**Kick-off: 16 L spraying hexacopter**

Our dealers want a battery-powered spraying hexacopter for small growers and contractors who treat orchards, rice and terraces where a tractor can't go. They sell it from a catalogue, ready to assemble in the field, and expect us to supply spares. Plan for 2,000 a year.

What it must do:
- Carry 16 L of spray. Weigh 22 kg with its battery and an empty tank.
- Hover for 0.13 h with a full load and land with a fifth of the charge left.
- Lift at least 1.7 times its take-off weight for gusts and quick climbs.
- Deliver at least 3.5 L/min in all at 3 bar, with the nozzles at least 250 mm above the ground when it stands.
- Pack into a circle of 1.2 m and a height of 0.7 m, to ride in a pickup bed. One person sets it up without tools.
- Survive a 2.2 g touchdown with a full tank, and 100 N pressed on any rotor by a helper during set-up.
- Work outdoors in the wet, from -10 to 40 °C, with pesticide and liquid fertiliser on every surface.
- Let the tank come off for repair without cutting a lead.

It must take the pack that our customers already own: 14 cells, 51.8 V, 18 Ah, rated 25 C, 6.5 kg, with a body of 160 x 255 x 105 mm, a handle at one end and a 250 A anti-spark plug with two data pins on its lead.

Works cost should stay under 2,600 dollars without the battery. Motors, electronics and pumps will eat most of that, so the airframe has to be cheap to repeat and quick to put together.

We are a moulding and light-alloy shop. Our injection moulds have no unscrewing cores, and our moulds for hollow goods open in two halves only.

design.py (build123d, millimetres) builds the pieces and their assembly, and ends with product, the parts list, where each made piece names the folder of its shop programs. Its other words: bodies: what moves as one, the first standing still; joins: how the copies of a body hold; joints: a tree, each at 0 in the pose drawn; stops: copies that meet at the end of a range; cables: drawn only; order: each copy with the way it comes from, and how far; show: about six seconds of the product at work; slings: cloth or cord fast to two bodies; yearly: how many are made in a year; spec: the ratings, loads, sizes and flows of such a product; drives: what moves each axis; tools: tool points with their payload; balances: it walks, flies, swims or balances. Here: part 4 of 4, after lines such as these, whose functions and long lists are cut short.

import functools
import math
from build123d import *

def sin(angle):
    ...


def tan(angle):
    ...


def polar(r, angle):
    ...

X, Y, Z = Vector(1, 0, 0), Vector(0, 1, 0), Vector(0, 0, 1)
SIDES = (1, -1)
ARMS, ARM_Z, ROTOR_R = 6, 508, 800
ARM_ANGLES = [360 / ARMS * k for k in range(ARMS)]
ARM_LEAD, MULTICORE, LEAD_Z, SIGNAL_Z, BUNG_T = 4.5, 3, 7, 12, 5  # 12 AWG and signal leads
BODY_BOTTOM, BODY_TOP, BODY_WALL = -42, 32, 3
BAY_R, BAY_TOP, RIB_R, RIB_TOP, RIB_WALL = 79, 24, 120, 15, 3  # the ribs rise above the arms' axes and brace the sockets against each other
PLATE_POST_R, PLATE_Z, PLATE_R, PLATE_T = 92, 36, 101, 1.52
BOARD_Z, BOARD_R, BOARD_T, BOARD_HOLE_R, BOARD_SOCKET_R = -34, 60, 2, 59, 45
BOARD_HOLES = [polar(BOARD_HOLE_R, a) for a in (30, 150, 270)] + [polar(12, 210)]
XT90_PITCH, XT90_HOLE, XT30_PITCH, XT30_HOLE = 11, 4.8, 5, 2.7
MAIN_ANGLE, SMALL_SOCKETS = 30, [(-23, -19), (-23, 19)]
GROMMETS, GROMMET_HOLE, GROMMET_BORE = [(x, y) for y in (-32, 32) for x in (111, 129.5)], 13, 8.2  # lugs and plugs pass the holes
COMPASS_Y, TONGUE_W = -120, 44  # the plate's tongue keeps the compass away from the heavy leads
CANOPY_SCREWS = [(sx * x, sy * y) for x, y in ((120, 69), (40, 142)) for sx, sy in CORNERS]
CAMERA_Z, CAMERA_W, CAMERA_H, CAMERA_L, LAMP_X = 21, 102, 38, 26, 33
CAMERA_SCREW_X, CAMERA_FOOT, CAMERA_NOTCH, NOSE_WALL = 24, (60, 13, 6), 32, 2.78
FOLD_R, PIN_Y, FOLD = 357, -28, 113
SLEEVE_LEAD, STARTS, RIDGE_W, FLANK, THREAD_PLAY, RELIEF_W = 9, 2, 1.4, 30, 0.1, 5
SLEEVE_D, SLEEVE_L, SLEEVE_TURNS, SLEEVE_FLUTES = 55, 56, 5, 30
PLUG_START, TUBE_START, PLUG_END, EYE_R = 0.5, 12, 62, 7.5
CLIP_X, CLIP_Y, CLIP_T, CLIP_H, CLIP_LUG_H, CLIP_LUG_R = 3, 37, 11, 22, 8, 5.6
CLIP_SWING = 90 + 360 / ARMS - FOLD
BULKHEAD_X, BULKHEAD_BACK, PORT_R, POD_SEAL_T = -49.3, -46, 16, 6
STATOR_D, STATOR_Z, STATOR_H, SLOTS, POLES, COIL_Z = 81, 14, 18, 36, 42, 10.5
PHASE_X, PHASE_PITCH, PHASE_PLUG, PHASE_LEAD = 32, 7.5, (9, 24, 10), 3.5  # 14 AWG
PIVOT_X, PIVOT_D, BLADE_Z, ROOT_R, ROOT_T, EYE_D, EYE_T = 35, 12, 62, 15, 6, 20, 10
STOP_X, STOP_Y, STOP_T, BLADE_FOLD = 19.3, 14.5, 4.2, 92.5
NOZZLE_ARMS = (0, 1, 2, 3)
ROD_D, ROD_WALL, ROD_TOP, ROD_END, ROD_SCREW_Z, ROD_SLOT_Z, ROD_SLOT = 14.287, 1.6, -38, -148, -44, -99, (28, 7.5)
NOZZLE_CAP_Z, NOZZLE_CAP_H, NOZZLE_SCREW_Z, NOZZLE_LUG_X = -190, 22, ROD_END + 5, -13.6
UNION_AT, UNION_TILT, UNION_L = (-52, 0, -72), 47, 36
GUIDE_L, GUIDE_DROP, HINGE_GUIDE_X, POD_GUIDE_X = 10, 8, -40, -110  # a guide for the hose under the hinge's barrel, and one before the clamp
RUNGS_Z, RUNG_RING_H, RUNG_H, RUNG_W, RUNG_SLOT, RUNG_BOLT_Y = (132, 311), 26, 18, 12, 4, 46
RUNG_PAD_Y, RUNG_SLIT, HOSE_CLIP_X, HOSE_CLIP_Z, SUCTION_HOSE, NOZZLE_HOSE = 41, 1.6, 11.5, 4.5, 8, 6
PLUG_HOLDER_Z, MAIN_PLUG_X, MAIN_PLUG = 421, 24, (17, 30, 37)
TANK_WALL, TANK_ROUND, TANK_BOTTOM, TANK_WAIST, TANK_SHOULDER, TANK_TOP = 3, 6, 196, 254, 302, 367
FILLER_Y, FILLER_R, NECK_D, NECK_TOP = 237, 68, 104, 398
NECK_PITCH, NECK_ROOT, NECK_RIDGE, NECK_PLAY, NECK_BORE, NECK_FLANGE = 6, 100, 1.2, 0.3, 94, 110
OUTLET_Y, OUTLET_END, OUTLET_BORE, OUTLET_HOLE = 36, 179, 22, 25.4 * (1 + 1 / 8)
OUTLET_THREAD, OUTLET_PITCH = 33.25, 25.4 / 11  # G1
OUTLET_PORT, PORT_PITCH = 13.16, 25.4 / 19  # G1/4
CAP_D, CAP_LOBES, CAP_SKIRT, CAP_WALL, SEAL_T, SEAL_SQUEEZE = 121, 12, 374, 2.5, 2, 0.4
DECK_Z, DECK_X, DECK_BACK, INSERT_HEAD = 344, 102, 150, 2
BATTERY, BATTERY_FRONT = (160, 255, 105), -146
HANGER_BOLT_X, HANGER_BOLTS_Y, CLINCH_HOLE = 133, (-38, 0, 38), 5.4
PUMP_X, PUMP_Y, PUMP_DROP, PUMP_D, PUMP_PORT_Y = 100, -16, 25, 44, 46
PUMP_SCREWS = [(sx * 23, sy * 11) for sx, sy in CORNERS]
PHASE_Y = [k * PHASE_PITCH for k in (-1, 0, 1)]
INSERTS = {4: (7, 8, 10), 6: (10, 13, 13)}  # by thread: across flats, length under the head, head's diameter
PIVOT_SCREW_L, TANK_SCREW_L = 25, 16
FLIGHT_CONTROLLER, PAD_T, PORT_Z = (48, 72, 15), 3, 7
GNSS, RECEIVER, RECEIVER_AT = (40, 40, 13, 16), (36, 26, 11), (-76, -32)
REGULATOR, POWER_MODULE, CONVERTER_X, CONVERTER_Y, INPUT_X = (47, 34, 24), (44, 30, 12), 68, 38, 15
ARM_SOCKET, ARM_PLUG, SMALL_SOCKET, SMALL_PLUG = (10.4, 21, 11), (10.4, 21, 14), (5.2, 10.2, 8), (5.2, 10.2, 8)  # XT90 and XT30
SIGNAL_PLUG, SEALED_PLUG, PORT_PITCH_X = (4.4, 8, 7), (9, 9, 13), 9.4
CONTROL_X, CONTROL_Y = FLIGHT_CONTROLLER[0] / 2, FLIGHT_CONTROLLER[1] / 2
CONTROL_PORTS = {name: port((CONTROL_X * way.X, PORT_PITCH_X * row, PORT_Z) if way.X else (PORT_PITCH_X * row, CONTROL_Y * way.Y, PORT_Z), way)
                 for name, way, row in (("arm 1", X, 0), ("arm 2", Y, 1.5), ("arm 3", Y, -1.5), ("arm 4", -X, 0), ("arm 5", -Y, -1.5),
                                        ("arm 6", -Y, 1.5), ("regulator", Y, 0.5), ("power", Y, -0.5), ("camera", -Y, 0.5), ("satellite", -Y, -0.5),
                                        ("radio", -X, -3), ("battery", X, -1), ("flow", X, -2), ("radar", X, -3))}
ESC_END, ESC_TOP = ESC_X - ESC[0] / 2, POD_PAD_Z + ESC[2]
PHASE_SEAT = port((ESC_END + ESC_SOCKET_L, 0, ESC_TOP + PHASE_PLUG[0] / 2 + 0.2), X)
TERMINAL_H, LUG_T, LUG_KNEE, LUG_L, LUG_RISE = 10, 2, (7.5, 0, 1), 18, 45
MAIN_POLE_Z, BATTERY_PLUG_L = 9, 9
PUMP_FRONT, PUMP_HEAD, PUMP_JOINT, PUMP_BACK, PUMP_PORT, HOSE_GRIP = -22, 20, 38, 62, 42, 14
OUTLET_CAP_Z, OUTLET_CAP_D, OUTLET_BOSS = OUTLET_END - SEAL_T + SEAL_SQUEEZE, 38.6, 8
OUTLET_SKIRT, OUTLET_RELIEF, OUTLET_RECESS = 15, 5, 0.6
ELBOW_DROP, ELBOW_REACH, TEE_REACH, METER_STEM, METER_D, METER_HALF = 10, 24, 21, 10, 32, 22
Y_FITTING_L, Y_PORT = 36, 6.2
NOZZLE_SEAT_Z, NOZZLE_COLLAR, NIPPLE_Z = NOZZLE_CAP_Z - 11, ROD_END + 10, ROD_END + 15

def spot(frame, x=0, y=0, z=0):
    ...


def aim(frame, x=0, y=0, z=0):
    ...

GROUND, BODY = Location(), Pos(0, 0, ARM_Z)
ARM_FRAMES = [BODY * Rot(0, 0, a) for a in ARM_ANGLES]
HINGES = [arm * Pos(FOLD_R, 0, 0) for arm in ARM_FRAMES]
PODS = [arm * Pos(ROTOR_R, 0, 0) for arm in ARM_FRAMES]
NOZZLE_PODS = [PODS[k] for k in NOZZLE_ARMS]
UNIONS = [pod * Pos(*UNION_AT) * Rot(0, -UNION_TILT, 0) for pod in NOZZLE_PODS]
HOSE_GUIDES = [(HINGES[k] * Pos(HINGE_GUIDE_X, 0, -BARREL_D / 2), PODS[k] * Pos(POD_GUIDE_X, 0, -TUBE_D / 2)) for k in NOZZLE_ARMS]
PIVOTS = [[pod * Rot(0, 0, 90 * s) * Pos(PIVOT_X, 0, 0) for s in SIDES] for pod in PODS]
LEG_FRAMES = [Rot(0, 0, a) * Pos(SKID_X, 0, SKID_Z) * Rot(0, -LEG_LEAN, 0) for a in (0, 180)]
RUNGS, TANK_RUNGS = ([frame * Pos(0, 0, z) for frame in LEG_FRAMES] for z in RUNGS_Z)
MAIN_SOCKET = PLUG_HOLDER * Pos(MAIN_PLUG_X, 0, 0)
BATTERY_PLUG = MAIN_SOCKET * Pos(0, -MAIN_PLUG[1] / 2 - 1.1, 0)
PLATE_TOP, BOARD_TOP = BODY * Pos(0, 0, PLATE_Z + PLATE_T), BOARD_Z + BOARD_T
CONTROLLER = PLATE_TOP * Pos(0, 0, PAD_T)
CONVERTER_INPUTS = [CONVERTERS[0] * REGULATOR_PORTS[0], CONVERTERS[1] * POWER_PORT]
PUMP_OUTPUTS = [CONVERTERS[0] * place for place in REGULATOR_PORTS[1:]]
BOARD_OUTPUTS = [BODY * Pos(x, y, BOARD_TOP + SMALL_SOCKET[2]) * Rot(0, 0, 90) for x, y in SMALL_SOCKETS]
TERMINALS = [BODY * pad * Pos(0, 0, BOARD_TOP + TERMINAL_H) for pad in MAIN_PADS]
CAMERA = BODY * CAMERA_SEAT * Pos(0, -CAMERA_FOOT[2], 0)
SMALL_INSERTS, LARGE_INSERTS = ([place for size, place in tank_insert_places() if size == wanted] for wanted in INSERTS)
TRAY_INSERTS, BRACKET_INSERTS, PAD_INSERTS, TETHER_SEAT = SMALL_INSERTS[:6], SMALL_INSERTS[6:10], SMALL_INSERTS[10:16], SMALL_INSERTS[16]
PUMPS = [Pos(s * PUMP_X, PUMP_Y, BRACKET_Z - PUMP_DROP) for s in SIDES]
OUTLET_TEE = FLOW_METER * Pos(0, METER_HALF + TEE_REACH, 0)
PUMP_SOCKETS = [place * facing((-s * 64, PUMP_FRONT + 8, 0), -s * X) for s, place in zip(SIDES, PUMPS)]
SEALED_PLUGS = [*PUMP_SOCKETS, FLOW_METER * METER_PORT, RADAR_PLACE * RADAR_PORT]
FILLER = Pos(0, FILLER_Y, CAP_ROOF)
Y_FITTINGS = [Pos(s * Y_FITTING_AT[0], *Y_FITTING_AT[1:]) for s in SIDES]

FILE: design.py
# ---------------------------------------------------------------- product

NYLON, CASTING, WROUGHT, SHEET_ALLOY, RUBBER = "PA6-GF30", "aluminium A380", "aluminium 6061-T6", "aluminium 5052-H32", "rubber EPDM"
BLACK, BLACK_METAL, STAINLESS, YELLOW, TANK_GREY = "#1c1c1e plastic", "#19191b paint", "stainless steel", "#e6cf1e plastic", "#c4c4c4 plastic"
ANODISED = "#19191b anodised"
ARM_NUMBERS = range(1, ARMS + 1)
MOTOR, PUMP = "frameless outrunner motor 8118 100 rpm/V 14S 3500 W", "diaphragm pump 12 V 25 W 2 L/min 0.8 MPa with its motor and reversible head"
NOZZLE = "anti-drip nozzle body with push-on fitting for 6 mm hose, round-seat quarter-turn cap and 110 degree fan tip"
ARM_CONNECTOR, MAIN_CONNECTOR = "XT90 connector pair 90 A", "anti-spark connector pair 250 A, 400 A peak, with two data pins"
BEARING = "BEARING 6901-2RS, sealed both sides"


def made(name, material, finish, **more):
    return {name: {"folder": name.lower().replace(" ", "_"), "material": material, "finish": finish, **more}}


def unit(name, sold_as, finish, material, grams, **more):
    return {name: {"bought": sold_as, "finish": finish, "material": material, "grams": grams, **more}}


def thread(male, d, pitch, start, end):
    return {"male": male, "d": d, "pitch": pitch, "from": list(start), "to": list(end)}


def share(name, k, each):
    """The copies that belong to the k-th arm, leg or side."""
    return [f"{name}-{(k - 1) * each + i + 1}" for i in range(each)]


def every(name, count):
    return share(name, 1, count)


def own(k, *names):
    return [f"{name}-{k}" for name in names]


def blades(k):
    return share("Propeller blade CW" if k % 2 else "Propeller blade CCW", (k + 1) // 2, 2)


def ahead(k):
    """The arm toward which this one folds."""
    return (k - 2) % ARMS + 1


# The whole airframe shakes: every machine screw that has no lock nut is fitted with thread lock, whatever its name
STANDARD = {
    "ISO7380 M3x6": ["Board screw", "Hinge screw"],
    "ISO7380 M3x8": ["Stub screw", "Camera screw", "Connector screw", "Pump screw", "Nozzle screw"],
    "ISO7380 M3x18": ["Holder screw", "Rod screw"],
    "ISO7380 M3x20": ["Canopy screw"],
    "ISO7380 M3x30": ["Leg bolt"],
    "ISO7380 M4x10": ["Hub plate screw with thread lock", "Tether screw", "Tray screw", "Radar screw", "Bracket screw"],
    "ISO7380 M4x16": ["Holder bolt"],
    "ISO7380 M4x20": ["Rung bolt", "Hanger bolt"],
    "ISO7380 M4x30": ["Motor screw with thread lock"],
    "ISO4762 M4x50": ["Clip bolt"],
    "ISO7380 M5x10": ["Pin screw with thread lock", "Shaft screw with thread lock"],
    "ISO7380 M6x10": ["Terminal screw"],
    "CLINCH M4": ["Hanger nut"],
    "ISO4762 M3x6": ["Rung stop screw"],
    "ISO4762 M3x16": ["Clamp screw"],
    "ISO4762 M4x10": ["Hub screw with thread lock"],
    "TAPPING 2.9x9.5": ["Plate screw"],
    "TAPPING 3.9x16": ["Socket screw"],
    "ISO10511 M3": ["Leg nut"],
    "ISO10511 M4": ["Clip nut", "Rung nut", "Holder nut"]}

PIECES = {
    **made("Centre body", NYLON, BLACK),
    **made("Canopy", "ABS", "#0a36e6 paint"),
    **made("Canopy gasket", "foam", "black rubber"),
    **made("Centre plate", SHEET_ALLOY, ANODISED),
    **made("Distribution board", "FR4", "black"),
    **made("Root collar", RUBBER, "black rubber"),
    **made("Stub tube", "aluminium 6063-T6", ANODISED),
    **made("Stub bung", "foam", "black rubber"),
    **made("Hinge body", NYLON, BLACK),
    **made("Lock sleeve", NYLON, BLACK),
    **made("Sleeve ring", RUBBER, "black rubber"),
    **made("Hinge plug", NYLON, BLACK),
    **made("Thread shell", NYLON, BLACK),
    **made("Hinge pin", "brass C360", "brass"),
    **made("Transport clip", NYLON, BLACK),
    **made("Motor mount", CASTING, BLACK_METAL),
    **made("Clamp cap", CASTING, BLACK_METAL),
    **made("Pod seal", "foam", "black rubber"),
    **made("Stator base", CASTING, BLACK_METAL),
    **made("Phase bung", "foam", "black rubber"),
    **made("Motor bell", WROUGHT, ANODISED),
    **made("Motor shaft", "stainless steel 303", STAINLESS),
    **made("Hub yoke", WROUGHT, ANODISED),
    **made("Hub plate", SHEET_ALLOY, ANODISED),
    **made("Propeller blade CCW", NYLON, "#2b2b2d plastic"),
    **made("Propeller blade CW", NYLON, "#2b2b2d plastic"),
    **made("Nozzle holder", NYLON, BLACK),
    **made("Nozzle rod", WROUGHT, ANODISED),
    **made("Leg", WROUGHT, ANODISED),
    **made("Skid", WROUGHT, ANODISED),
    **made("Skid cap", RUBBER, "black rubber"),
    **made("Skid tee", NYLON, BLACK),
    **made("Rung", NYLON, BLACK),
    **made("Tank rung", NYLON, BLACK),
    **made("Leg socket", NYLON, BLACK),
    **made("Plug holder", NYLON, BLACK),
    **made("Tank hanger", SHEET_ALLOY, ANODISED),
    **made("Tank", "HDPE", TANK_GREY),
    **made("Filler neck", "HDPE", TANK_GREY),
    **made("Filler cap", "PP", BLACK),
    **made("Cap seal", RUBBER, "black rubber"),
    **made("Outlet seal", RUBBER, "black rubber"),
    **made("Cap tether", RUBBER, "black rubber"),
    **made("Battery tray", SHEET_ALLOY, ANODISED),
    **made("Pump bracket", SHEET_ALLOY, ANODISED),
    **{name: {"bought": size, "finish": STAINLESS} for size, names in STANDARD.items() for name in names},
    "Canopy insert": {"bought": "INSERT M3x4"},
    "Board insert": {"bought": "INSERT M3x4"},
    "Sealing washer": {"bought": "NYLON M3", "finish": BLACK},
    **unit("Bearing inner ring", BEARING, "steel", "bearing steel 100Cr6", 3.5),
    **unit("Bearing outer ring", BEARING, "steel", "bearing steel 100Cr6", 7.5),
    **unit("Preload spring", "wave spring washer 12.2 x 15.6 x 0.3, 2.2 free, 40 N at 1.2", STAINLESS, "stainless spring steel 301", 0.2),
    **unit("Hinge dowel", "light slotted spring pin ISO 13337 3 x 8, 3.4 free", STAINLESS, "stainless spring steel 301", 0.15),
    **unit("Pivot bush", "round spacer 6.2 x 12 x 15", STAINLESS, "stainless steel 303", 9),
    **unit("Pivot washer", "nylon shim washer 12.2 x 20 x 1", BLACK, "PA6", 0.2),
    **unit("Pin washer", "brass washer 5.3 x 13 x 1", "brass", "brass C260", 0.9),
    **unit("Wave washer", "wave spring washer 12.3 x 19 x 0.3, 1.8 free, 30 N at 0.9", STAINLESS, "stainless spring steel 301", 0.4),
    **unit("Clip washer", "wave spring washer 4.3 x 9 x 0.25, 1.05 free, 28 N at 0.7", STAINLESS, "stainless spring steel 301", 0.1),
    **unit("Retaining washer", "ISO7093 M5 large washer", STAINLESS, "stainless steel 304", 1.5),
    **unit("Pivot screw with thread lock", "flanged button head screw ISO 7380-2 M6 x 25, A2-70", "blackened steel", "stainless steel 304", 7.5,
           threads=[thread(True, 6, 1, (0, 0, 0), (0, 0, -PIVOT_SCREW_L))]),
    **unit("Tank screw with thread lock", "flanged button head screw ISO 7380-2 M6 x 16, A2-70", STAINLESS, "stainless steel 304", 5.5,
           threads=[thread(True, 6, 1, (0, 0, 0), (0, 0, -TANK_SCREW_L))]),
    **unit("Arm tube", "roll-wrapped carbon fibre tube 40 x 37 x 378, with three holes", "#262628 plastic", "carbon fibre", 107),
    **unit("Motor stator", MOTOR, "copper", "copper and silicon steel", 345),
    **unit("Motor rotor", MOTOR, "steel", "steel and neodymium", 85),
    **unit("Motor controller", "potted sensorless field-oriented motor controller 80 A 14S, 100 A peak, with a settable supply limit and sealed socket",
           BLACK, "epoxy", 78),
    **unit("Phase plug", "keyed IP67 three-pole plug 100 A, with 4.5 mm contacts", YELLOW, "PA6", 8),
    **unit("Arm socket", ARM_CONNECTOR, YELLOW, "PA6", 7),
    **unit("Arm plug", ARM_CONNECTOR, YELLOW, "PA6", 8),
    **unit("Converter socket", "XT30 board socket 15 A", YELLOW, "PA6", 1),
    **unit("Converter plug", "XT30 plug 15 A", YELLOW, "PA6", 1),
    **unit("Signal plug", "keyed signal plug, 6 poles, 3 A each", "#e6e6ea plastic", "PA6", 0.3),
    **unit("Sealed plug", "keyed IP67 plug, 4 poles, 6 A each", BLACK, "PA6", 4),
    **unit("Pump socket", "keyed IP67 line socket, 4 poles, 6 A each", BLACK, "PA6", 4),
    **unit("Main terminal", "solder-in screw terminal M6 350 A, 16 x 16 on nine pins", "brass", "brass C360", 20,
           threads=[thread(False, 6, 1, (0, 0, TERMINAL_H), (0, 0, 1))]),
    **unit("Cable lug", "tinned 45 degree crimp lug 6 AWG M6, sleeved", "tin", "copper", 7),
    **unit("Main connector", MAIN_CONNECTOR, YELLOW, "PA6", 30,
           threads=[thread(False, 3, 0.5, (0, 0, -MAIN_PLUG[2] / 2), (0, 0, 6 - MAIN_PLUG[2] / 2))]),
    **unit("Battery plug", MAIN_CONNECTOR, BLACK, "PA6", 24),
    **unit("Battery", "lithium polymer smart battery 14S 51.8 V 18 Ah 25 C with protection, fuse, thermistor, current sensor, data link "
           "and power switch", "#8e8c90 plastic", "lithium cells", 6500),
    **unit("Battery strap", "hook-and-loop webbing strap 25 x 700", "black fabric", "fabric", 20),
    **unit("Grip pad", "self-adhesive anti-slip rubber strip 12 x 220 x 2", "black rubber", RUBBER, 6),
    **unit("Flight controller", "flight controller with gyroscopes, accelerometers and barometer 5 V 5 W", "#55565a paint", "aluminium", 90),
    **unit("Damping pad", "self-adhesive damping foam pad 3 mm", "black rubber", "foam", 2),
    **unit("Satellite receiver", "RTK satellite receiver with antenna and compass 5 V 1 W", BLACK, "ABS", 45),
    **unit("Radio receiver", "radio control and video link receiver 2.4 GHz 5 V 3 W", BLACK, "ABS", 25),
    **unit("Pump regulator", "potted two-channel pump speed controller 15-100 V to 2 x 12 V 6 A", BLACK, "epoxy", 80),
    **unit("Power module", "power module 15-100 V to 5 V 5 A and 12 V 2 A", BLACK, "ABS", 40),
    **unit("Camera", "camera with two LED lamps 12 V 8 W", "#2a2a2c plastic", "ABS", 100,
           threads=[thread(False, 3, 0.5, (s * CAMERA_SCREW_X, CAMERA_FOOT[2], 0), (s * CAMERA_SCREW_X, -1, 0)) for s in SIDES]),
    **unit("Lamp lens", "camera with two LED lamps 12 V 8 W", "#e8e8d4 plastic", "PC", 1),
    **unit("Radar", "millimetre-wave radar 24 GHz 5 V 2 W", BLACK, "PC", 95),
    **unit("Grommet", "slit rubber grommet 8 x 13", "black rubber", RUBBER, 0.6),
    **unit("Pump", PUMP, BLACK, "PA6-GF30", 200, threads=[thread(False, 3, 0.5, (x, y, PUMP_DROP), (x, y, PUMP_DROP - 7)) for x, y in PUMP_SCREWS]),
    **unit("Pump rotor", PUMP, "copper", "steel", 90),
    **unit("Pump head", PUMP, BLACK, "PA6-GF30", 50),
    **unit("Outlet fitting", "spin-weld tank fitting G1 male", TANK_GREY, "HDPE", 10,
           threads=[thread(True, OUTLET_THREAD, OUTLET_PITCH, (0, 0, -2.5), (0, 0, OUTLET_END - TANK_BOTTOM))]),
    **unit("Outlet cap", "ribbed reducing cap G1 female to G1/4 female", BLACK, "PP", 9,
           threads=[thread(False, OUTLET_THREAD, OUTLET_PITCH, (0, 0, OUTLET_RELIEF), (0, 0, OUTLET_SKIRT)),
                    thread(False, OUTLET_PORT, PORT_PITCH, (0, 0, -OUTLET_BOSS), (0, 0, -OUTLET_RECESS))]),
    **unit("Outlet elbow", "push-in swivel elbow G1/4 to 10 mm, with seal and screen", BLACK, "acetal (POM)", 11,
           threads=[thread(True, OUTLET_PORT, PORT_PITCH, (0, 0, 0), (0, 0, 7.5))]),
    **unit("Flow meter", "turbine flow meter 0.3-8 L/min 5 V 0.1 W, with 10 mm stems", BLACK, "PP", 32),
    **unit("Outlet tee", "push-in reducing tee 10 mm to 8 mm hose", BLACK, "acetal (POM)", 11),
    **unit("Y fitting", "push-in Y fitting 8 to 6 mm hose", BLACK, "acetal (POM)", 9),
    **unit("Hose union", "push-in union 6 mm hose", BLACK, "acetal (POM)", 5),
    **unit("Hose guide", "stick-on C guide for 6 mm hose, with a hollow foot and acrylic tape", BLACK, "PA6", 0.8),
    **unit("Nozzle body", NOZZLE, BLACK, "PA6", 30,
           threads=[thread(False, 3, 0.5, (NOZZLE_LUG_X, 0, NOZZLE_SCREW_Z), (-ROD_D / 2 - 0.1, 0, NOZZLE_SCREW_Z))]),
    **unit("Hose nut", NOZZLE, BLACK, "acetal (POM)", 0.5),
    **unit("Nozzle cap", NOZZLE, "#d2c81e plastic", "PA6", 7),
    **unit("Nozzle tip", NOZZLE, "#d2c81e plastic", "acetal (POM)", 2),
    **unit("Cap vent", "snap-in tank vent valve 7 mm, 3 mm bore", "#d0d0d0 plastic", "silicone", 1),
    **{f"Tank insert M{size}": {"bought": f"blind flanged hexagon moulding insert M{size}, grooved", "finish": STAINLESS, "material": "stainless steel 303",
                                "grams": grams, "threads": [thread(False, size, pitch, (0, 0, INSERT_HEAD), (0, 0, 1 - INSERTS[size][1]))]}
       for size, pitch, grams in ((4, 0.7, 2.5), (6, 1, 6))}}

BODIES, JOINS, JOINTS, STOPS, DRIVES = {"frame": ["Centre body-1"]}, [], [], [], []
UP, DOWN, FORWARD, BACK = [0, 0, 1], [0, 0, -1], [0, -1, 0], [0, 1, 0]
SLEEVE_OFF, HALF_FOLD = 360 * SLEEVE_TURNS, -70  # a pod folds across the next arm's way, so all six are swung part of the way first


def stowed(k):
    """Blades laid back along the arm, and its sleeve run off the nose."""
    return {f"sleeve {k}": SLEEVE_OFF, f"blade {k}a": 90, f"blade {k}b": -90}


for k, hinge, pod in zip(ARM_NUMBERS, HINGES, PODS):
    arm, rotor = f"arm {k}", f"rotor {k}"
    BODIES[arm] = (own(k, "Arm tube", "Hinge plug", "Thread shell", "Motor mount", "Clamp cap", "Motor controller", "Phase plug", "Stator base",
                       "Motor stator", "Pod seal", "Phase bung")
                   + share("Clamp screw", k, 4) + share("Motor screw with thread lock", k, 4)
                   + share("Bearing outer ring", k, 2))
    if k - 1 in NOZZLE_ARMS:
        BODIES[arm] += own(k, "Nozzle holder", "Nozzle rod", "Rod screw", "Nozzle body", "Nozzle tip", "Nozzle cap", "Hose union")
        inner_guide, outer_guide = share("Hose guide", k, 2)
        BODIES[arm] += own(k, "Nozzle screw", "Hose nut") + share("Holder screw", k, 2) + [outer_guide]
        JOINS += [[inner_guide, f"Hinge body-{k}", "glue"], [outer_guide, f"Arm tube-{k}", "glue"]]
    BODIES[rotor] = (own(k, "Motor bell", "Motor rotor", "Motor shaft", "Retaining washer", "Shaft screw with thread lock", "Hub yoke", "Hub plate",
                         "Hub plate screw with thread lock", "Preload spring")
                     + share("Bearing inner ring", k, 2) + share("Hub screw with thread lock", k, 4) + share("Pivot washer", k, 4)
                     + share("Wave washer", k, 2) + share("Pivot bush", k, 2) + share("Pivot screw with thread lock", k, 2))
    BODIES[f"sleeve {k}"], BODIES[f"clip {k}"] = own(k, "Lock sleeve", "Sleeve ring"), own(k, "Transport clip")
    # The stub is bedded in sealant and held by its screws. The shaft and the bearings are light fits, set with retaining compound,
    # but for the upper inner ring, which slides under its spring. Blades are weighed in pairs and each rotor is balanced with putty
    JOINS += [[f"Stub tube-{k}", "Centre body-1", "glue"], [f"Arm socket-{k}", "Distribution board-1", "solder"],
              own(k, "Root collar", "Stub tube") + ["press"], own(k, "Stub bung", "Stub tube") + ["press"],
              own(k, "Hinge plug", "Arm tube") + ["glue"], own(k, "Thread shell", "Arm tube") + ["glue"],
              own(k, "Sleeve ring", "Lock sleeve") + ["glue"], own(k, "Hinge dowel", "Hinge body") + ["press"],
              own(k, "Phase plug", "Motor controller") + ["press"], own(k, "Phase bung", "Stator base") + ["press"],
              own(k, "Pod seal", "Motor mount") + ["glue"],
              own(k, "Motor mount", "Arm tube") + ["clamp"], own(k, "Clamp cap", "Arm tube") + ["clamp"],
              own(k, "Motor controller", "Motor mount") + ["glue"], own(k, "Motor stator", "Stator base") + ["glue"],
              own(k, "Motor rotor", "Motor bell") + ["glue"], own(k, "Motor shaft", "Motor bell") + ["press"],
              *[[ring, f"Stator base-{k}", "press"] for ring in share("Bearing outer ring", k, 2)],
              [share("Bearing inner ring", k, 2)[0], f"Motor shaft-{k}", "glue"]]
    # The sleeve holds the open arm, and the next arm's clip the folded one. Off its thread, the sleeve slides on but stays on the tube
    JOINTS += [{"name": f"fold {k}", "type": "hinge", "on": "frame", "moves": arm, "at": spot(hinge, y=PIN_Y), "axis": UP, "range": [-FOLD, 0],
                "holds_by": own(k, "Lock sleeve", "Hinge body"),
                "after": {**stowed(k), **stowed(ahead(k)), f"clip {ahead(k)}": CLIP_SWING, f"fold {ahead(k)}": HALF_FOLD}},
               {"name": f"sleeve {k}", "type": "screw", "on": arm, "moves": f"sleeve {k}", "at": spot(hinge), "axis": aim(hinge, x=1),
                "pitch": SLEEVE_LEAD, "range": [0, SLEEVE_OFF], "comes_out": True, "holds_by": own(k, "Sleeve ring", "Arm tube")},
               {"name": f"clip {k}", "type": "hinge", "on": "frame", "moves": f"clip {k}", "at": spot(hinge, CLIP_X, CLIP_Y), "axis": UP,
                "range": [0, CLIP_SWING], "holds_by": own(k, "Clip washer", "Transport clip")},
               {"name": rotor, "type": "hinge", "on": arm, "moves": rotor, "at": spot(pod, z=STATOR_Z), "axis": UP}]
    STOPS += [{"joint": f"fold {k}", "at": 0, "between": own(k, "Arm tube", "Hinge body")},
              {"joint": f"fold {k}", "at": -FOLD, "between": [f"Arm tube-{k}", f"Transport clip-{ahead(k)}"]}]
    # The ratings are the motor's; these blades take 2.2 N m in loaded hover and 4.7 N m at full speed.
    DRIVES += [{"joint": rotor, "by": own(k, "Motor stator", "Motor rotor"), "rated": 3, "peak": 8.3, "speed": 6 * 4068, "brake": False}]
    for letter, pivot, blade, washer in zip("ab", PIVOTS[k - 1], blades(k), share("Pivot washer", k, 4)[1::2]):
        BODIES[f"blade {k}{letter}"] = [blade]
        JOINTS += [{"name": f"blade {k}{letter}", "type": "hinge", "on": rotor, "moves": f"blade {k}{letter}", "at": spot(pivot, z=BLADE_Z),
                    "axis": UP, "range": [-BLADE_FOLD, BLADE_FOLD], "holds_by": [washer, blade]}]

for k, place in enumerate(PUMPS, 1):
    BODIES[f"pump {k}"] = own(k, "Pump rotor")
    JOINTS += [{"name": f"pump {k}", "type": "hinge", "on": "frame", "moves": f"pump {k}", "at": spot(place), "axis": BACK}]
    DRIVES += [{"joint": f"pump {k}", "by": own(k, "Pump", "Pump rotor"), "rated": 0.06, "peak": 0.15, "speed": 6 * 3000, "brake": False}]

BODY_INSERTS = every("Canopy insert", len(CANOPY_SCREWS)) + every("Board insert", len(BOARD_HOLES))
BODIES["filler cap"] = ["Filler cap-1", "Cap seal-1", "Cap vent-1"]
JOINTS += [{"name": "filler cap", "type": "screw", "on": "frame", "moves": "filler cap", "at": spot(FILLER), "axis": UP, "pitch": NECK_PITCH,
            "range": [0, 360 * (NECK_TOP - CAP_SKIRT) / NECK_PITCH], "comes_out": True}]
TANK_INSERT_COPIES = every("Tank insert M4", len(SMALL_INSERTS)) + every("Tank insert M6", len(LARGE_INSERTS))
SIGNAL_PLUGS, CONVERTER_PLUGS = every("Signal plug", len(CONTROL_PORTS)), every("Converter plug", 6)
BOARD_PARTS = every("Converter socket", 2) + every("Main terminal", 2)
PLUGGED = [*every("Converter socket", 2), *own(1, "Pump regulator", "Power module", "Pump regulator", "Pump regulator"), *every("Pump socket", 2),
           "Flow meter-1", "Radar-1"]
# The body's inserts are melted in, and the tank's neck and outlet are spin-welded. Gasket, pads and modules stick by adhesive tape,
# and the straps close by hook and loop. The Y fittings, hose unions and pump sockets hang in their hoses and leads
# The tank's inserts are moulded in: the wall shuts each in by its grooves and keys it by its flats.
JOINS += [*[[insert, "Centre body-1", "press"] for insert in BODY_INSERTS],
          *[[part, "Distribution board-1", "solder"] for part in BOARD_PARTS], *[[plug, "Flight controller-1", "press"] for plug in SIGNAL_PLUGS],
          *[[plug, part, "press"] for plug, part in zip(CONVERTER_PLUGS + every("Sealed plug", 4), PLUGGED)],
          ["Outlet fitting-1", "Tank-1", "weld"], ["Flow meter-1", "Outlet elbow-1", "press"], ["Flow meter-1", "Outlet tee-1", "press"],
          *[[nut, f"Tank hanger-{k}", "press"] for k in (1, 2) for nut in share("Hanger nut", k, 2)],
          *[[grommet, "Centre body-1", "snap"] for grommet in every("Grommet", len(GROMMETS))],
          ["Filler neck-1", "Tank-1", "weld"], *[[pad, "Battery tray-1", "glue"] for pad in every("Grip pad", 2)],
          ["Canopy gasket-1", "Centre body-1", "glue"], ["Flight controller-1", "Damping pad-1", "glue"], ["Cap vent-1", "Filler cap-1", "snap"],
          ["Plug holder-1", "Leg-2", "clamp"],
          *[[module, "Centre plate-1", "glue"] for module in own(1, "Damping pad", "Satellite receiver", "Radio receiver", "Pump regulator",
                  "Power module")],
          *[[cap, f"Skid-{k}", "press"] for k in (1, 2) for cap in share("Skid cap", k, 2)],
          *[[f"Rung-{k}", leg, "clamp"] for k in (1, 2) for leg in share("Leg", k, 2)],
          *[[strap, "Battery-1", "tie"] for strap in every("Battery strap", 2)], ["Cap seal-1", "Filler cap-1", "press"]]


def put(copies, way=None, travel=40, **more):
    return {"put": [copies] if isinstance(copies, str) else copies, **({"from": way, "travel": travel} if way else {}), **more}


def group(name, *steps):
    return {"group": name, "steps": list(steps)}


def leg_frame_steps(k, frame):
    out, back, up = aim(frame, x=1), aim(frame, y=1), aim(frame, z=1)
    inward, ahead_, bolts, nuts = aim(frame, x=-1), aim(frame, y=-1), share("Leg bolt", k, 8), share("Leg nut", k, 8)
    tees, caps = share("Skid tee", k, 2), share("Skid cap", k, 2)
    holder = [put("Plug holder-1", up, 80), put("Holder bolt-1", ahead_), put("Holder nut-1", back, 20)] if k == 1 else []
    return [group(f"leg frame {k}", put(f"Skid-{k}"), put(tees[0], back, 200), put(tees[1], ahead_, 200), put(caps[0], back, 60),
                  put(caps[1], ahead_, 60), put(share("Leg", k, 2), up, 50), put(f"Rung-{k}", up, 370), put(f"Tank rung-{k}", up, 190),
                  put(share("Rung stop screw", k, 2), out, 15),
                  put(bolts[:3] + bolts[4:7] + share("Rung bolt", k, 2), out), put(nuts[:3] + nuts[4:7] + share("Rung nut", k, 2), inward, 20),
                  *holder, put(share("Leg socket", k, 2), up, 50), put(bolts[3::4], back), put(nuts[3::4], ahead_, 20)),
            put(f"@leg frame {k}", DOWN), put(share("Socket screw", k, 6), DOWN, 20)]


def hanger_steps(k, frame):
    return [group(f"hanger {k}", put(f"Tank hanger-{k}"), put(share("Hanger nut", k, 2), aim(frame, x=-1), 10)), put(f"@hanger {k}", UP),
            put(share("Tank screw with thread lock", k, len(HANGER_BOLTS_Y)), UP, 25)]


def stub_steps(k, arm):
    out, screws = aim(arm, x=1), share("Hinge screw", k, 8)
    return [put(f"Stub tube-{k}", out, 110), put(share("Stub screw", k, 2), UP), put(f"Root collar-{k}", out, 200),
            group(f"hinge {k}", put(f"Hinge body-{k}"), put(f"Hinge dowel-{k}", DOWN, 15)), put(f"@hinge {k}", out, 70),
            *[put(screws[2 * i:2 * i + 2], aim(arm, *way), 15) for i, way in enumerate((Z, Y, -Z, -Y))], put(f"Clip washer-{k}", UP, 10),
            put(f"Transport clip-{k}", out, 30), put(f"Clip bolt-{k}", UP, 60), put(f"Clip nut-{k}", DOWN, 20)]


def arm_steps(k, arm):
    out, inward = aim(arm, x=1), aim(arm, x=-1)
    (low_outer, high_outer), (low_inner, high_inner) = share("Bearing outer ring", k, 2), share("Bearing inner ring", k, 2)
    steps = [group(f"tube {k}", put(f"Arm tube-{k}"), put(f"Hinge plug-{k}", inward, 60), put(f"Thread shell-{k}", aim(arm, y=-1), 25)),
             put(f"@tube {k}", out, 80), put(f"Hinge pin-{k}", DOWN, 60), put(f"Pin washer-{k}", UP, 10),
             put(f"Pin screw with thread lock-{k}", UP, 20),
             group(f"sleeve {k}", put(f"Lock sleeve-{k}"), put(f"Sleeve ring-{k}", out, 15)),
             put(f"@sleeve {k}", path=[[length * u for u in out] for length in (SLEEVE_LEAD * SLEEVE_TURNS, 350)], lead=SLEEVE_LEAD,
                 at=spot(arm)),
             group(f"bell {k}", put(f"Motor bell-{k}"), put(f"Motor shaft-{k}", UP, 50), put(f"Motor rotor-{k}", DOWN, 45)),
             group(f"motor {k}", put(f"Stator base-{k}"), put([low_outer, low_inner], DOWN, 15), put([high_outer, high_inner], UP, 15),
                   put(f"Motor stator-{k}", UP), put(f"Phase bung-{k}", DOWN, 10), put(f"Preload spring-{k}", UP, 10), put(f"@bell {k}", UP),
                   put(f"Retaining washer-{k}", DOWN, 15), put(f"Shaft screw with thread lock-{k}", DOWN, 20)),
             group(f"mount {k}", put(f"Motor mount-{k}"), put(f"Pod seal-{k}", UP, 45)),
             put(f"@mount {k}", DOWN, 50), put(f"Clamp cap-{k}", UP), put(share("Clamp screw", k, 4), UP), put(f"Motor controller-{k}", UP),
             put(f"Phase plug-{k}", path=[[7 * u for u in out], [0, 0, 20]]),
             put(f"@motor {k}", UP, 30), put(share("Motor screw with thread lock", k, 4), DOWN), put(f"Arm plug-{k}", UP, 80),
             put(f"Stub bung-{k}", path=[[16 * u for u in inward], [0, 0, 60]])]
    if k - 1 in NOZZLE_ARMS:
        steps += [put(f"Nozzle holder-{k}", DOWN, 20), put(share("Holder screw", k, 2), DOWN, 25), put(f"Nozzle rod-{k}", DOWN, 50),
                  put(f"Rod screw-{k}", out, 15),
                  put(own(k, "Nozzle body", "Hose nut", "Nozzle tip", "Nozzle cap"), DOWN, 30), put(f"Nozzle screw-{k}", inward, 15),
                  put(share("Hose guide", k, 2), DOWN, 10), put(f"Hose union-{k}", DOWN)]
    return steps


ORDER = [
    put("Centre body-1"), put(BODY_INSERTS, UP, 90),
    group("board", put("Distribution board-1"), put(every("Arm socket", ARMS) + BOARD_PARTS, UP, 20)), put("@board", UP, 90),
    put(every("Board screw", 4), UP, 90), put(CONVERTER_PLUGS[:2], UP, 80),
    *[step for k, arm in zip(ARM_NUMBERS, ARM_FRAMES) for step in stub_steps(k, arm)],
    *[step for k, frame in enumerate(LEG_FRAMES, 1) for step in leg_frame_steps(k, frame)],
    put("Main connector-1", FORWARD, 50), put("Connector screw-1", aim(MAIN_SOCKET, z=-1), 15),
    *[put(copy, UP, 80) for k in (1, 2) for copy in own(k, "Cable lug", "Terminal screw")],
    group("pumps", put("Pump bracket-1"), *[put(own(k, "Pump", "Pump rotor", "Pump head"), DOWN) for k in (1, 2)],
          put(every("Pump screw", 8), UP, 15)),
    group("outlet", put("Outlet cap-1"), put("Outlet seal-1", UP, 20), put("Outlet elbow-1", DOWN, 15)),
    group("cap", put("Filler cap-1"), put("Cap seal-1", DOWN)),
    group("tank", put(["Tank-1", *TANK_INSERT_COPIES]),  # they leave the mould as one
          put("Filler neck-1", UP, 10), put("Outlet fitting-1", DOWN, 10), put("@outlet", DOWN, 25),
          put("Flow meter-1", BACK, 20), put("Outlet tee-1", BACK, 20), put("@pumps", DOWN), put(every("Bracket screw", 4), DOWN, 20),
          put("Battery tray-1", UP), put(every("Tray screw", 6), UP), put(every("Grip pad", 2), UP), put("Radar-1", FORWARD),
          put(every("Radar screw", 2), aim(PAD_INSERTS[0], z=1), 20),
          *[step for k, frame in enumerate(LEG_FRAMES, 1) for step in hanger_steps(k, frame)]),
    put("@tank", DOWN, 420), *[put(share("Hanger bolt", k, 2), aim(frame, x=1), 25) for k, frame in enumerate(LEG_FRAMES, 1)],
    put(every("Pump socket", 2), DOWN), *[put(f"Sealed plug-{k}", aim(place, z=1), 8) for k, place in enumerate(SEALED_PLUGS, 1)],
    put("@cap", path=[[0, 0, NECK_TOP - CAP_SKIRT], [0, 0, 20]], lead=NECK_PITCH, at=spot(FILLER)), put("Cap tether-1", UP, 80),
    put("Cap vent-1", UP, 20), put("Tether screw-1", BACK, 20), put(every("Y fitting", 2), DOWN),
    *[step for k, arm in zip(ARM_NUMBERS, ARM_FRAMES) for step in arm_steps(k, arm)],
    put(["Camera-1", *every("Lamp lens", 2)], FORWARD), put(every("Camera screw", 2), aim(CAMERA, y=1), 15),
    group("avionics", put("Centre plate-1"), put(own(1, "Pump regulator", "Power module", "Damping pad", "Satellite receiver", "Radio receiver"), UP),
          put("Flight controller-1", UP)),
    put("@avionics", UP), put(every("Plate screw", ARMS), UP, 20),
    *[put(plug, aim(place, z=1), 6)
      for plug, place in zip(CONVERTER_PLUGS[2:] + SIGNAL_PLUGS, CONVERTER_INPUTS + PUMP_OUTPUTS + [*CONTROL_PORTS.values()])],
    put(every("Grommet", len(GROMMETS)), DOWN, 10), put("Canopy gasket-1", UP),
    put("Canopy-1", UP, 70), put(every("Sealing washer", 8), UP), put(every("Canopy screw", 8), UP, 50),
    put(every("Hub yoke", ARMS), UP), put(every("Hub screw with thread lock", 4 * ARMS), UP), put(every("Pivot bush", 2 * ARMS), UP),
    put(every("Pivot washer", 4 * ARMS)[0::2], UP),
    put([blade for k in ARM_NUMBERS for blade in blades(k)], UP),
    put(every("Pivot washer", 4 * ARMS)[1::2], UP), put(every("Wave washer", 2 * ARMS), UP), put(every("Hub plate", ARMS), UP),

    put(every("Hub plate screw with thread lock", ARMS) + every("Pivot screw with thread lock", 2 * ARMS), UP),
    put("Battery-1", FORWARD, 330), put(every("Battery strap", 2), in_place="tied"), put("Battery plug-1", FORWARD, 25)]


def via(body, frame, *corners):
    return [(body, (frame * Pos(*corner)).position) for corner in corners]


def cable(d, finish, corners):
    """It runs straight from corner to corner, and rounds each as widely as its neighbours leave room."""
    runs = [b - a for (_, a), (_, b) in zip(corners, corners[1:])]
    turns = [0] + [tan(a.get_angle(b) / 2) for a, b in zip(runs, runs[1:])] + [0]
    radii = [min(12 * d, run.length / (a + b + 1e-9)) for run, a, b in zip(runs, turns, turns[1:])]
    through = [(*corners[0], runs[0])]
    for (body, at), turn, before, after, radius in zip(corners[1:], turns[1:], runs, runs[1:], map(min, radii, radii[1:])):
        for way, reach in ((before, -radius * turn), (after, radius * turn)):
            point = at + way.normalized() * reach
            if (point - through[-1][1]).length > 0.5 and (point - corners[-1][1]).length > 0.5:
                through.append((body, point, way))
    through.append((*corners[-1], runs[-1]))
    return {"d": d, "finish": finish, "through": [[body, [round(v, 2) for v in at], [round(v, 4) for v in way.normalized()]]
                                                  for body, at, way in through]}


RED, DARK, GREY, HOSE = "#b4201e rubber", "black rubber", "#c8c8c8 rubber", "#e6e6ea plastic"
POLES_RED_FIRST = ((1, RED), (-1, DARK))
MAIN_LEAD, SMALL_LEAD, PUMP_LEAD = 8, 2.4, 3.2  # 6 and 18 AWG
MAIN_LEADS_Z = (RIB_TOP + 7, RIB_TOP + 14)  # over the ribs and under the centre plate
SLACK_R, SLACK_START, SLACK_PITCH, SLACK_TURNS = 14, 100, 62, 3
ESC_Z, CONTROL_Z, HOSE_Z, WINDOW_R = ESC_TOP - 3.5, PLATE_Z + PLATE_T + PAD_T + PORT_Z, -33, 65


def from_plug(place, size, run):
    """A lead's first two corners: the back of its plug, and a straight run from there."""
    return via("frame", place, (0, 0, size[2]), (0, 0, size[2] + run))


def from_port(name, run):
    return from_plug(CONTROLLER * CONTROL_PORTS[name], SIGNAL_PLUG, run)


def arm_cables(k):
    """Supply and signal run inside the arm to its controller, in a loose coil that pays out the 55 mm which the fold takes.
    The phases lie on the controller, clear of the shaft's screw, and rise through their bung to the windings."""
    arm, frame, hinge, pod, angle = f"arm {k}", ARM_FRAMES[k - 1], HINGES[k - 1], PODS[k - 1], ARM_ANGLES[k - 1]
    coil = lambda start: [(SLACK_START + SLACK_PITCH * i / 4, *polar(SLACK_R, start + 90 * i)) for i in range(4 * SLACK_TURNS + 1)]
    outward = lambda y, z, start: via("frame", hinge, (-110, y, z)) + via(arm, hinge, (PLUG_END + 10, y, z), *coil(start)) + via(arm, pod,
            (-130, y, z), (-80, y, ESC_Z + 2.5), (BULKHEAD_BACK, y, ESC_Z + 2.5), (ESC_END - 5, y, ESC_Z), (ESC_END, y, ESC_Z))
    run = 5 if angle % 180 == 0 else WINDOW_R * sin(60) - CONTROL_Y - SIGNAL_PLUG[2]
    supply = [cable(ARM_LEAD, colour, via("frame", frame, (BOARD_SOCKET_R, y, BOARD_TOP + ARM_SOCKET[2] + ARM_PLUG[2]), (BOARD_SOCKET_R, y, LEAD_Z))
                    + outward(y, LEAD_Z, 90 - 90 * s))
              for s, colour in POLES_RED_FIRST for y in [s * XT90_PITCH / 2]]
    signal = cable(MULTICORE, GREY, from_port(arm, run) + via("frame", frame, (WINDOW_R, 0, CONTROL_Z), (WINDOW_R, 0, SIGNAL_Z),
                                                              (WINDOW_R + 10, 0, SIGNAL_Z)) + outward(0, SIGNAL_Z, 90))
    (x, _, z), low = spot(PHASE_SEAT, z=PHASE_PLUG[2]), ESC_TOP + PHASE_LEAD / 2 + 0.1
    phases = [cable(PHASE_LEAD, DARK, via(arm, pod, (x, y, z), (x + 2.5, y, z), (x + 9, y, low), (PHASE_X, y, low),
                                          (PHASE_X, y, low + 3 * PHASE_LEAD + 0.1), (PHASE_X, y, COIL_Z))) for y in PHASE_Y]
    return supply + [signal] + phases


def supply_cables():
    """From the battery over the main connector to the board's terminals, and on to the two converters."""
    back, cables = MAIN_PLUG[1] / 2 + 8, []
    for d, colour, z in ((MAIN_LEAD, RED, MAIN_POLE_Z), (SMALL_LEAD, GREY, 0), (MAIN_LEAD, DARK, -MAIN_POLE_Z)):
        x, _, high = spot(MAIN_SOCKET, z=z)
        cables += [cable(d, colour, via("frame", GROUND, (BATTERY[0] / 2, -122, high), (x, -122, high))
                         + via("frame", BATTERY_PLUG, (0, -BATTERY_PLUG_L, z)))]
    for (s, colour), grommet, terminal, z in zip(POLES_RED_FIRST, GROMMETS[2:], TERMINALS, MAIN_LEADS_Z):
        barrel = terminal * Pos(*LUG_KNEE) * Rot(0, 90 - LUG_RISE, 0)
        climb = (ARM_Z + z - spot(barrel)[2]) / sin(LUG_RISE)
        cables += [cable(MAIN_LEAD, colour, via("frame", MAIN_SOCKET, (0, back, s * MAIN_POLE_Z), (0, back + 16, s * MAIN_POLE_Z))
                         + via("frame", GROUND, (*grommet, spot(MAIN_SOCKET, z=s * MAIN_POLE_Z)[2]))
                         + via("frame", BODY, (*grommet, BODY_BOTTOM), (*grommet, z - 25), (*grommet, z))
                         + via("frame", BODY * Rot(0, 0, MAIN_ANGLE), (82, -s * MAIN_LEAD / 2, z))
                         + via("frame", barrel, (0, 0, climb), (0, 0, LUG_L)))]
        for side, output, converter in zip(SIDES, BOARD_OUTPUTS, CONVERTER_INPUTS):
            (x, y, low), (u, v, high) = (spot(place, y=s * XT30_PITCH / 2, z=SMALL_PLUG[2]) for place in (output, converter))
            level_z, window_y = ARM_Z + 20 + 2 * s * side, 5.6
            cables += [cable(SMALL_LEAD, colour, via("frame", GROUND, (x, y, low), (x, y, level_z), (u, window_y, level_z), (u, window_y, high),
                                                     (u, v, high)))]
    return cables


def control_cables():
    """From the flight controller to the converters, receivers, camera, battery, flow meter and radar, and from the regulator to the pumps."""
    (pump_x, y), (x, _) = GROMMETS[:2]
    at_control = lambda *points: via("frame", BODY, *[(*point, CONTROL_Z) for point in points])
    rising = lambda u, v, name, lift=0: via("frame", BODY, (u, v, BODY_BOTTOM), (u, v, CONTROL_Z + lift)) + from_port(name, 62)[::-1]
    cables = [cable(SMALL_LEAD, GREY, from_port(name, 23)
                    + at_control((s * 58, CONTROL_Y + SIGNAL_PLUG[2] + 23), (s * 58, CONVERTER_Y + module[1] / 2)))
              for name, s, module in (("regulator", 1, REGULATOR), ("power", -1, POWER_MODULE))]
    cables += [cable(MULTICORE, GREY, from_port("satellite", -COMPASS_Y - GNSS[1] / 2 - CONTROL_Y - SIGNAL_PLUG[2])),
               cable(SMALL_LEAD, GREY, from_port("radio", -RECEIVER_AT[0] - RECEIVER[0] / 2 - CONTROL_X - SIGNAL_PLUG[2])),
               cable(MULTICORE, DARK, from_port("camera", 28) + at_control((31, -112)) + via("frame", BODY, (31, -112, CAMERA_Z), (0, -138, CAMERA_Z))
                     + via("frame", CAMERA, (0, CAMERA_FOOT[2], 0))),
               cable(SMALL_LEAD, GREY, via("frame", MAIN_SOCKET, (0, MAIN_PLUG[1] / 2 + 8, 0), (0, MAIN_PLUG[1] / 2 + 20, 0))
                     + via("frame", GROUND, (x - 2, y + 2, 418)) + rising(x - 1.2, y + 2.2, "battery")),
               cable(MULTICORE, DARK, from_plug(SEALED_PLUGS[2], SEALED_PLUG, 22)
                     + via("frame", GROUND, (52, -78, 182), (150, -166, 203), (185, -162, 250), (180, -137, 366), (97, -108, 393), (95, -44, 404),
                           (x - 8, y - 1, 436), (x - 1.8, y - 0.8, 450)) + rising(x - 1.8, y - 0.8, "flow")),
               cable(MULTICORE, DARK, from_plug(SEALED_PLUGS[3], SEALED_PLUG, 12)
                     + via("frame", GROUND, (52, -208, 342), (48, -212, 252), (150, -200, 228), (192, -166, 262), (186, -146, 350), (102, -108, 380),
                           (100, -46, 392), (x + 1.4, y - 1.6, 440)) + rising(x + 1.4, y - 1.6, "radar", 5))]
    for s, pump, plug, output, first in zip(SIDES, PUMPS, PUMP_SOCKETS, PUMP_OUTPUTS,
                                            ([(30, -84, 186), (156, -156, 206)], [(-8, -84, 186), (24, -134, 196), (146, -174, 208)])):
        side = pump_x + s * (PUMP_LEAD / 2 + 0.1)
        cables += [cable(PUMP_LEAD, DARK, via("frame", pump, (-s * PUMP_D / 2, PUMP_FRONT + 8, 0)) + via("frame", plug, (0, 0, -SEALED_PLUG[2]))),
                   cable(PUMP_LEAD, DARK, from_plug(plug, SEALED_PLUG, 14)
                         + via("frame", GROUND, *first, (179 + s, -159 + 3 * s, 250), (170 - 2 * s, -124 + 3 * s, 372), (88 + 2 * s, -98 + 3 * s, 406),
                               (88 + 2 * s, y - 8, 426 - 2 * s), (side, y, 442 - 2 * s))
                         + via("frame", BODY, (side, y, BODY_BOTTOM)) + via("frame", GROUND, (side, y, spot(output)[2]))
                         + from_plug(output, SMALL_PLUG, 12 + 2 * s)[::-1])]
    return cables


def hoses():
    """From the tee to each pump, on to its Y fitting, up through the rung's clips and along the guides under two arms to their nozzles.
    Between the guides a hose sags clear of the lock sleeve, and goes slack when the arm folds."""
    runs = []
    for s, pump, fitting, rung, arms in zip(SIDES, PUMPS, Y_FITTINGS, TANK_RUNGS, ((1, 2), (4, 3))):
        x, y, _ = spot(fitting)
        runs += [cable(SUCTION_HOSE, HOSE, via("frame", OUTLET_TEE, *[(s * (TEE_REACH + u), 0, 0) for u in (-HOSE_GRIP, 0, 33)])
                       + via("frame", pump, *[(-s * (PUMP_PORT + u), PUMP_PORT_Y, 0) for u in (33, 0, -HOSE_GRIP)])),
                 cable(SUCTION_HOSE, HOSE, via("frame", pump, (s * (PUMP_PORT - HOSE_GRIP), PUMP_PORT_Y, 0), (s * PUMP_PORT, PUMP_PORT_Y, 0),
                                               (x - s * PUMP_X, PUMP_PORT_Y, 0)) + via("frame", fitting, (0, 0, -Y_FITTING_L / 2), (0, 0, -2)))]
        for k, side, rise in zip(arms, (-1, 1), ([(s * 176, -2, ARM_Z + HOSE_Z)], [(s * 168, 62, 440), (s * 100, 140, ARM_Z + BODY_BOTTOM - 10)])):
            arm, hinge, pod, union, (inner, outer) = f"arm {k}", HINGES[k - 1], PODS[k - 1], UNIONS[k - 1], HOSE_GUIDES[k - 1]
            runs += [cable(NOZZLE_HOSE, HOSE, via("frame", fitting, *[(0, side * Y_PORT, z) for z in (2, Y_FITTING_L / 2, 34)])
                           + via("frame", rung, *[(HOSE_CLIP_X, s * side * RUNG_BOLT_Y, z) for z in (-16, HOSE_CLIP_Z, RUNG_H / 2, 24)])
                           + via("frame", GROUND, *rise) + via("frame", inner, (-45, 0, -GUIDE_DROP), (GUIDE_L, 0, -GUIDE_DROP))
                           + via(arm, hinge, (140, 0, HOSE_Z)) + via(arm, outer, *[(u, 0, -GUIDE_DROP) for u in (-30, -GUIDE_L / 2, 16)])
                           + via(arm, union, (0, 0, 32), (0, 0, UNION_L / 2), (0, 0, UNION_L / 2 - HOSE_GRIP))),
                     cable(NOZZLE_HOSE, HOSE, via(arm, union, (0, 0, HOSE_GRIP - UNION_L / 2), (0, 0, -UNION_L / 2), (0, 0, -UNION_L / 2 - 9))
                           + via(arm, pod, (1, 0, ROD_SLOT_Z - 2), (0.5, 0, ROD_SLOT_Z - 18), (0, 0, NIPPLE_Z + 9), (0, 0, NIPPLE_Z)))]
    return runs


CABLES = supply_cables() + [lead for k in ARM_NUMBERS for lead in arm_cables(k)] + control_cables() + hoses()

SPIN = 360 * 10
SHOW = [{"move": {**{f"rotor {k}": SPIN * (-1 if k % 2 else 1) for k in ARM_NUMBERS}, "pump 1": SPIN, "pump 2": SPIN}, "seconds": 3, "steady": True},
        {"move": {**{name: value for k in ARM_NUMBERS for name, value in stowed(k).items()}, **{f"clip {k}": CLIP_SWING for k in ARM_NUMBERS}},
         "seconds": 1.5},
        {"move": {f"fold {k}": -FOLD for k in ARM_NUMBERS}, "seconds": 2}]

product = {
    "name": "Agricultural spraying hexacopter drone, 16 L",
    "yearly": 2000,
    "pieces": PIECES,
    "bodies": BODIES,
    "joins": JOINS,
    "joints": JOINTS,
    "stops": STOPS,
    "drives": DRIVES,
    "slings": [["Cap tether-1", "frame", "filler cap"]],
    "tools": [{"on": "Tank-1", "at": [0, 0, TANK_BOTTOM], "payload_kg": 16}],
    "balances": True,
    # Rails: 51.8 V (58.8 V full) from the battery through the main connector and two 6 AWG leads to the distribution board:
    #   89 A in loaded hover, and 270 A for some seconds at full speed, which lifts twice the take-off weight; 300 A with the pack
    #   sagged to 47 V. Each controller is set to take 57 A at most, so the whole draw stays under 345 A: the pack gives 450 A, the connector
    #   400 and the terminals 350, and in 10 s the leads warm by 40 K.
    #   The battery reports current, charge and temperature to the flight controller by its data lead.
    #   Twice 12 V 6 A from the pump regulator; 5 V 5 A and 12 V 2 A from the power module. Each of these two hangs on a fused output of the board,
    #   and bears 100 V, above the 97 V at which the board's suppressor clamps.
    # Each motor: three phase leads and a 100 A plug, for 87 A at peak torque, to its controller, which has a red and a black lead from its 90 A
    #   board socket and a signal lead from the flight controller.
    # Each pump: a two-core lead from its own channel of the regulator, whose speed the flight controller sets by the flow meter;
    #   when the flow stops, the tank is empty.
    # Camera and lamps, radar, flow meter, satellite receiver and radio receiver: a multi-core lead each from the flight controller.
    # The slit grommets go in after the leads. A hole in each corner drains the wiring bay, and the board is varnished.
    # There is no stop button: the pilot disarms by radio, and pulling the battery plug cuts every drive.
    "cables": CABLES,
    "order": ORDER,
    "show": SHOW,
    "spec": {"grams": 22000, "volts": 51.8, "watts": 4620, "run_hours": 0.13, "use": "outdoor, wet", "celsius": [-10, 40],
             "flows": [{"of": "water", "bar": 3, "in": [0, OUTLET_Y, TANK_BOTTOM], "out": spot(pod, z=NOZZLE_SEAT_Z), "bore": 1}
                       for pod in NOZZLE_PODS]},
}
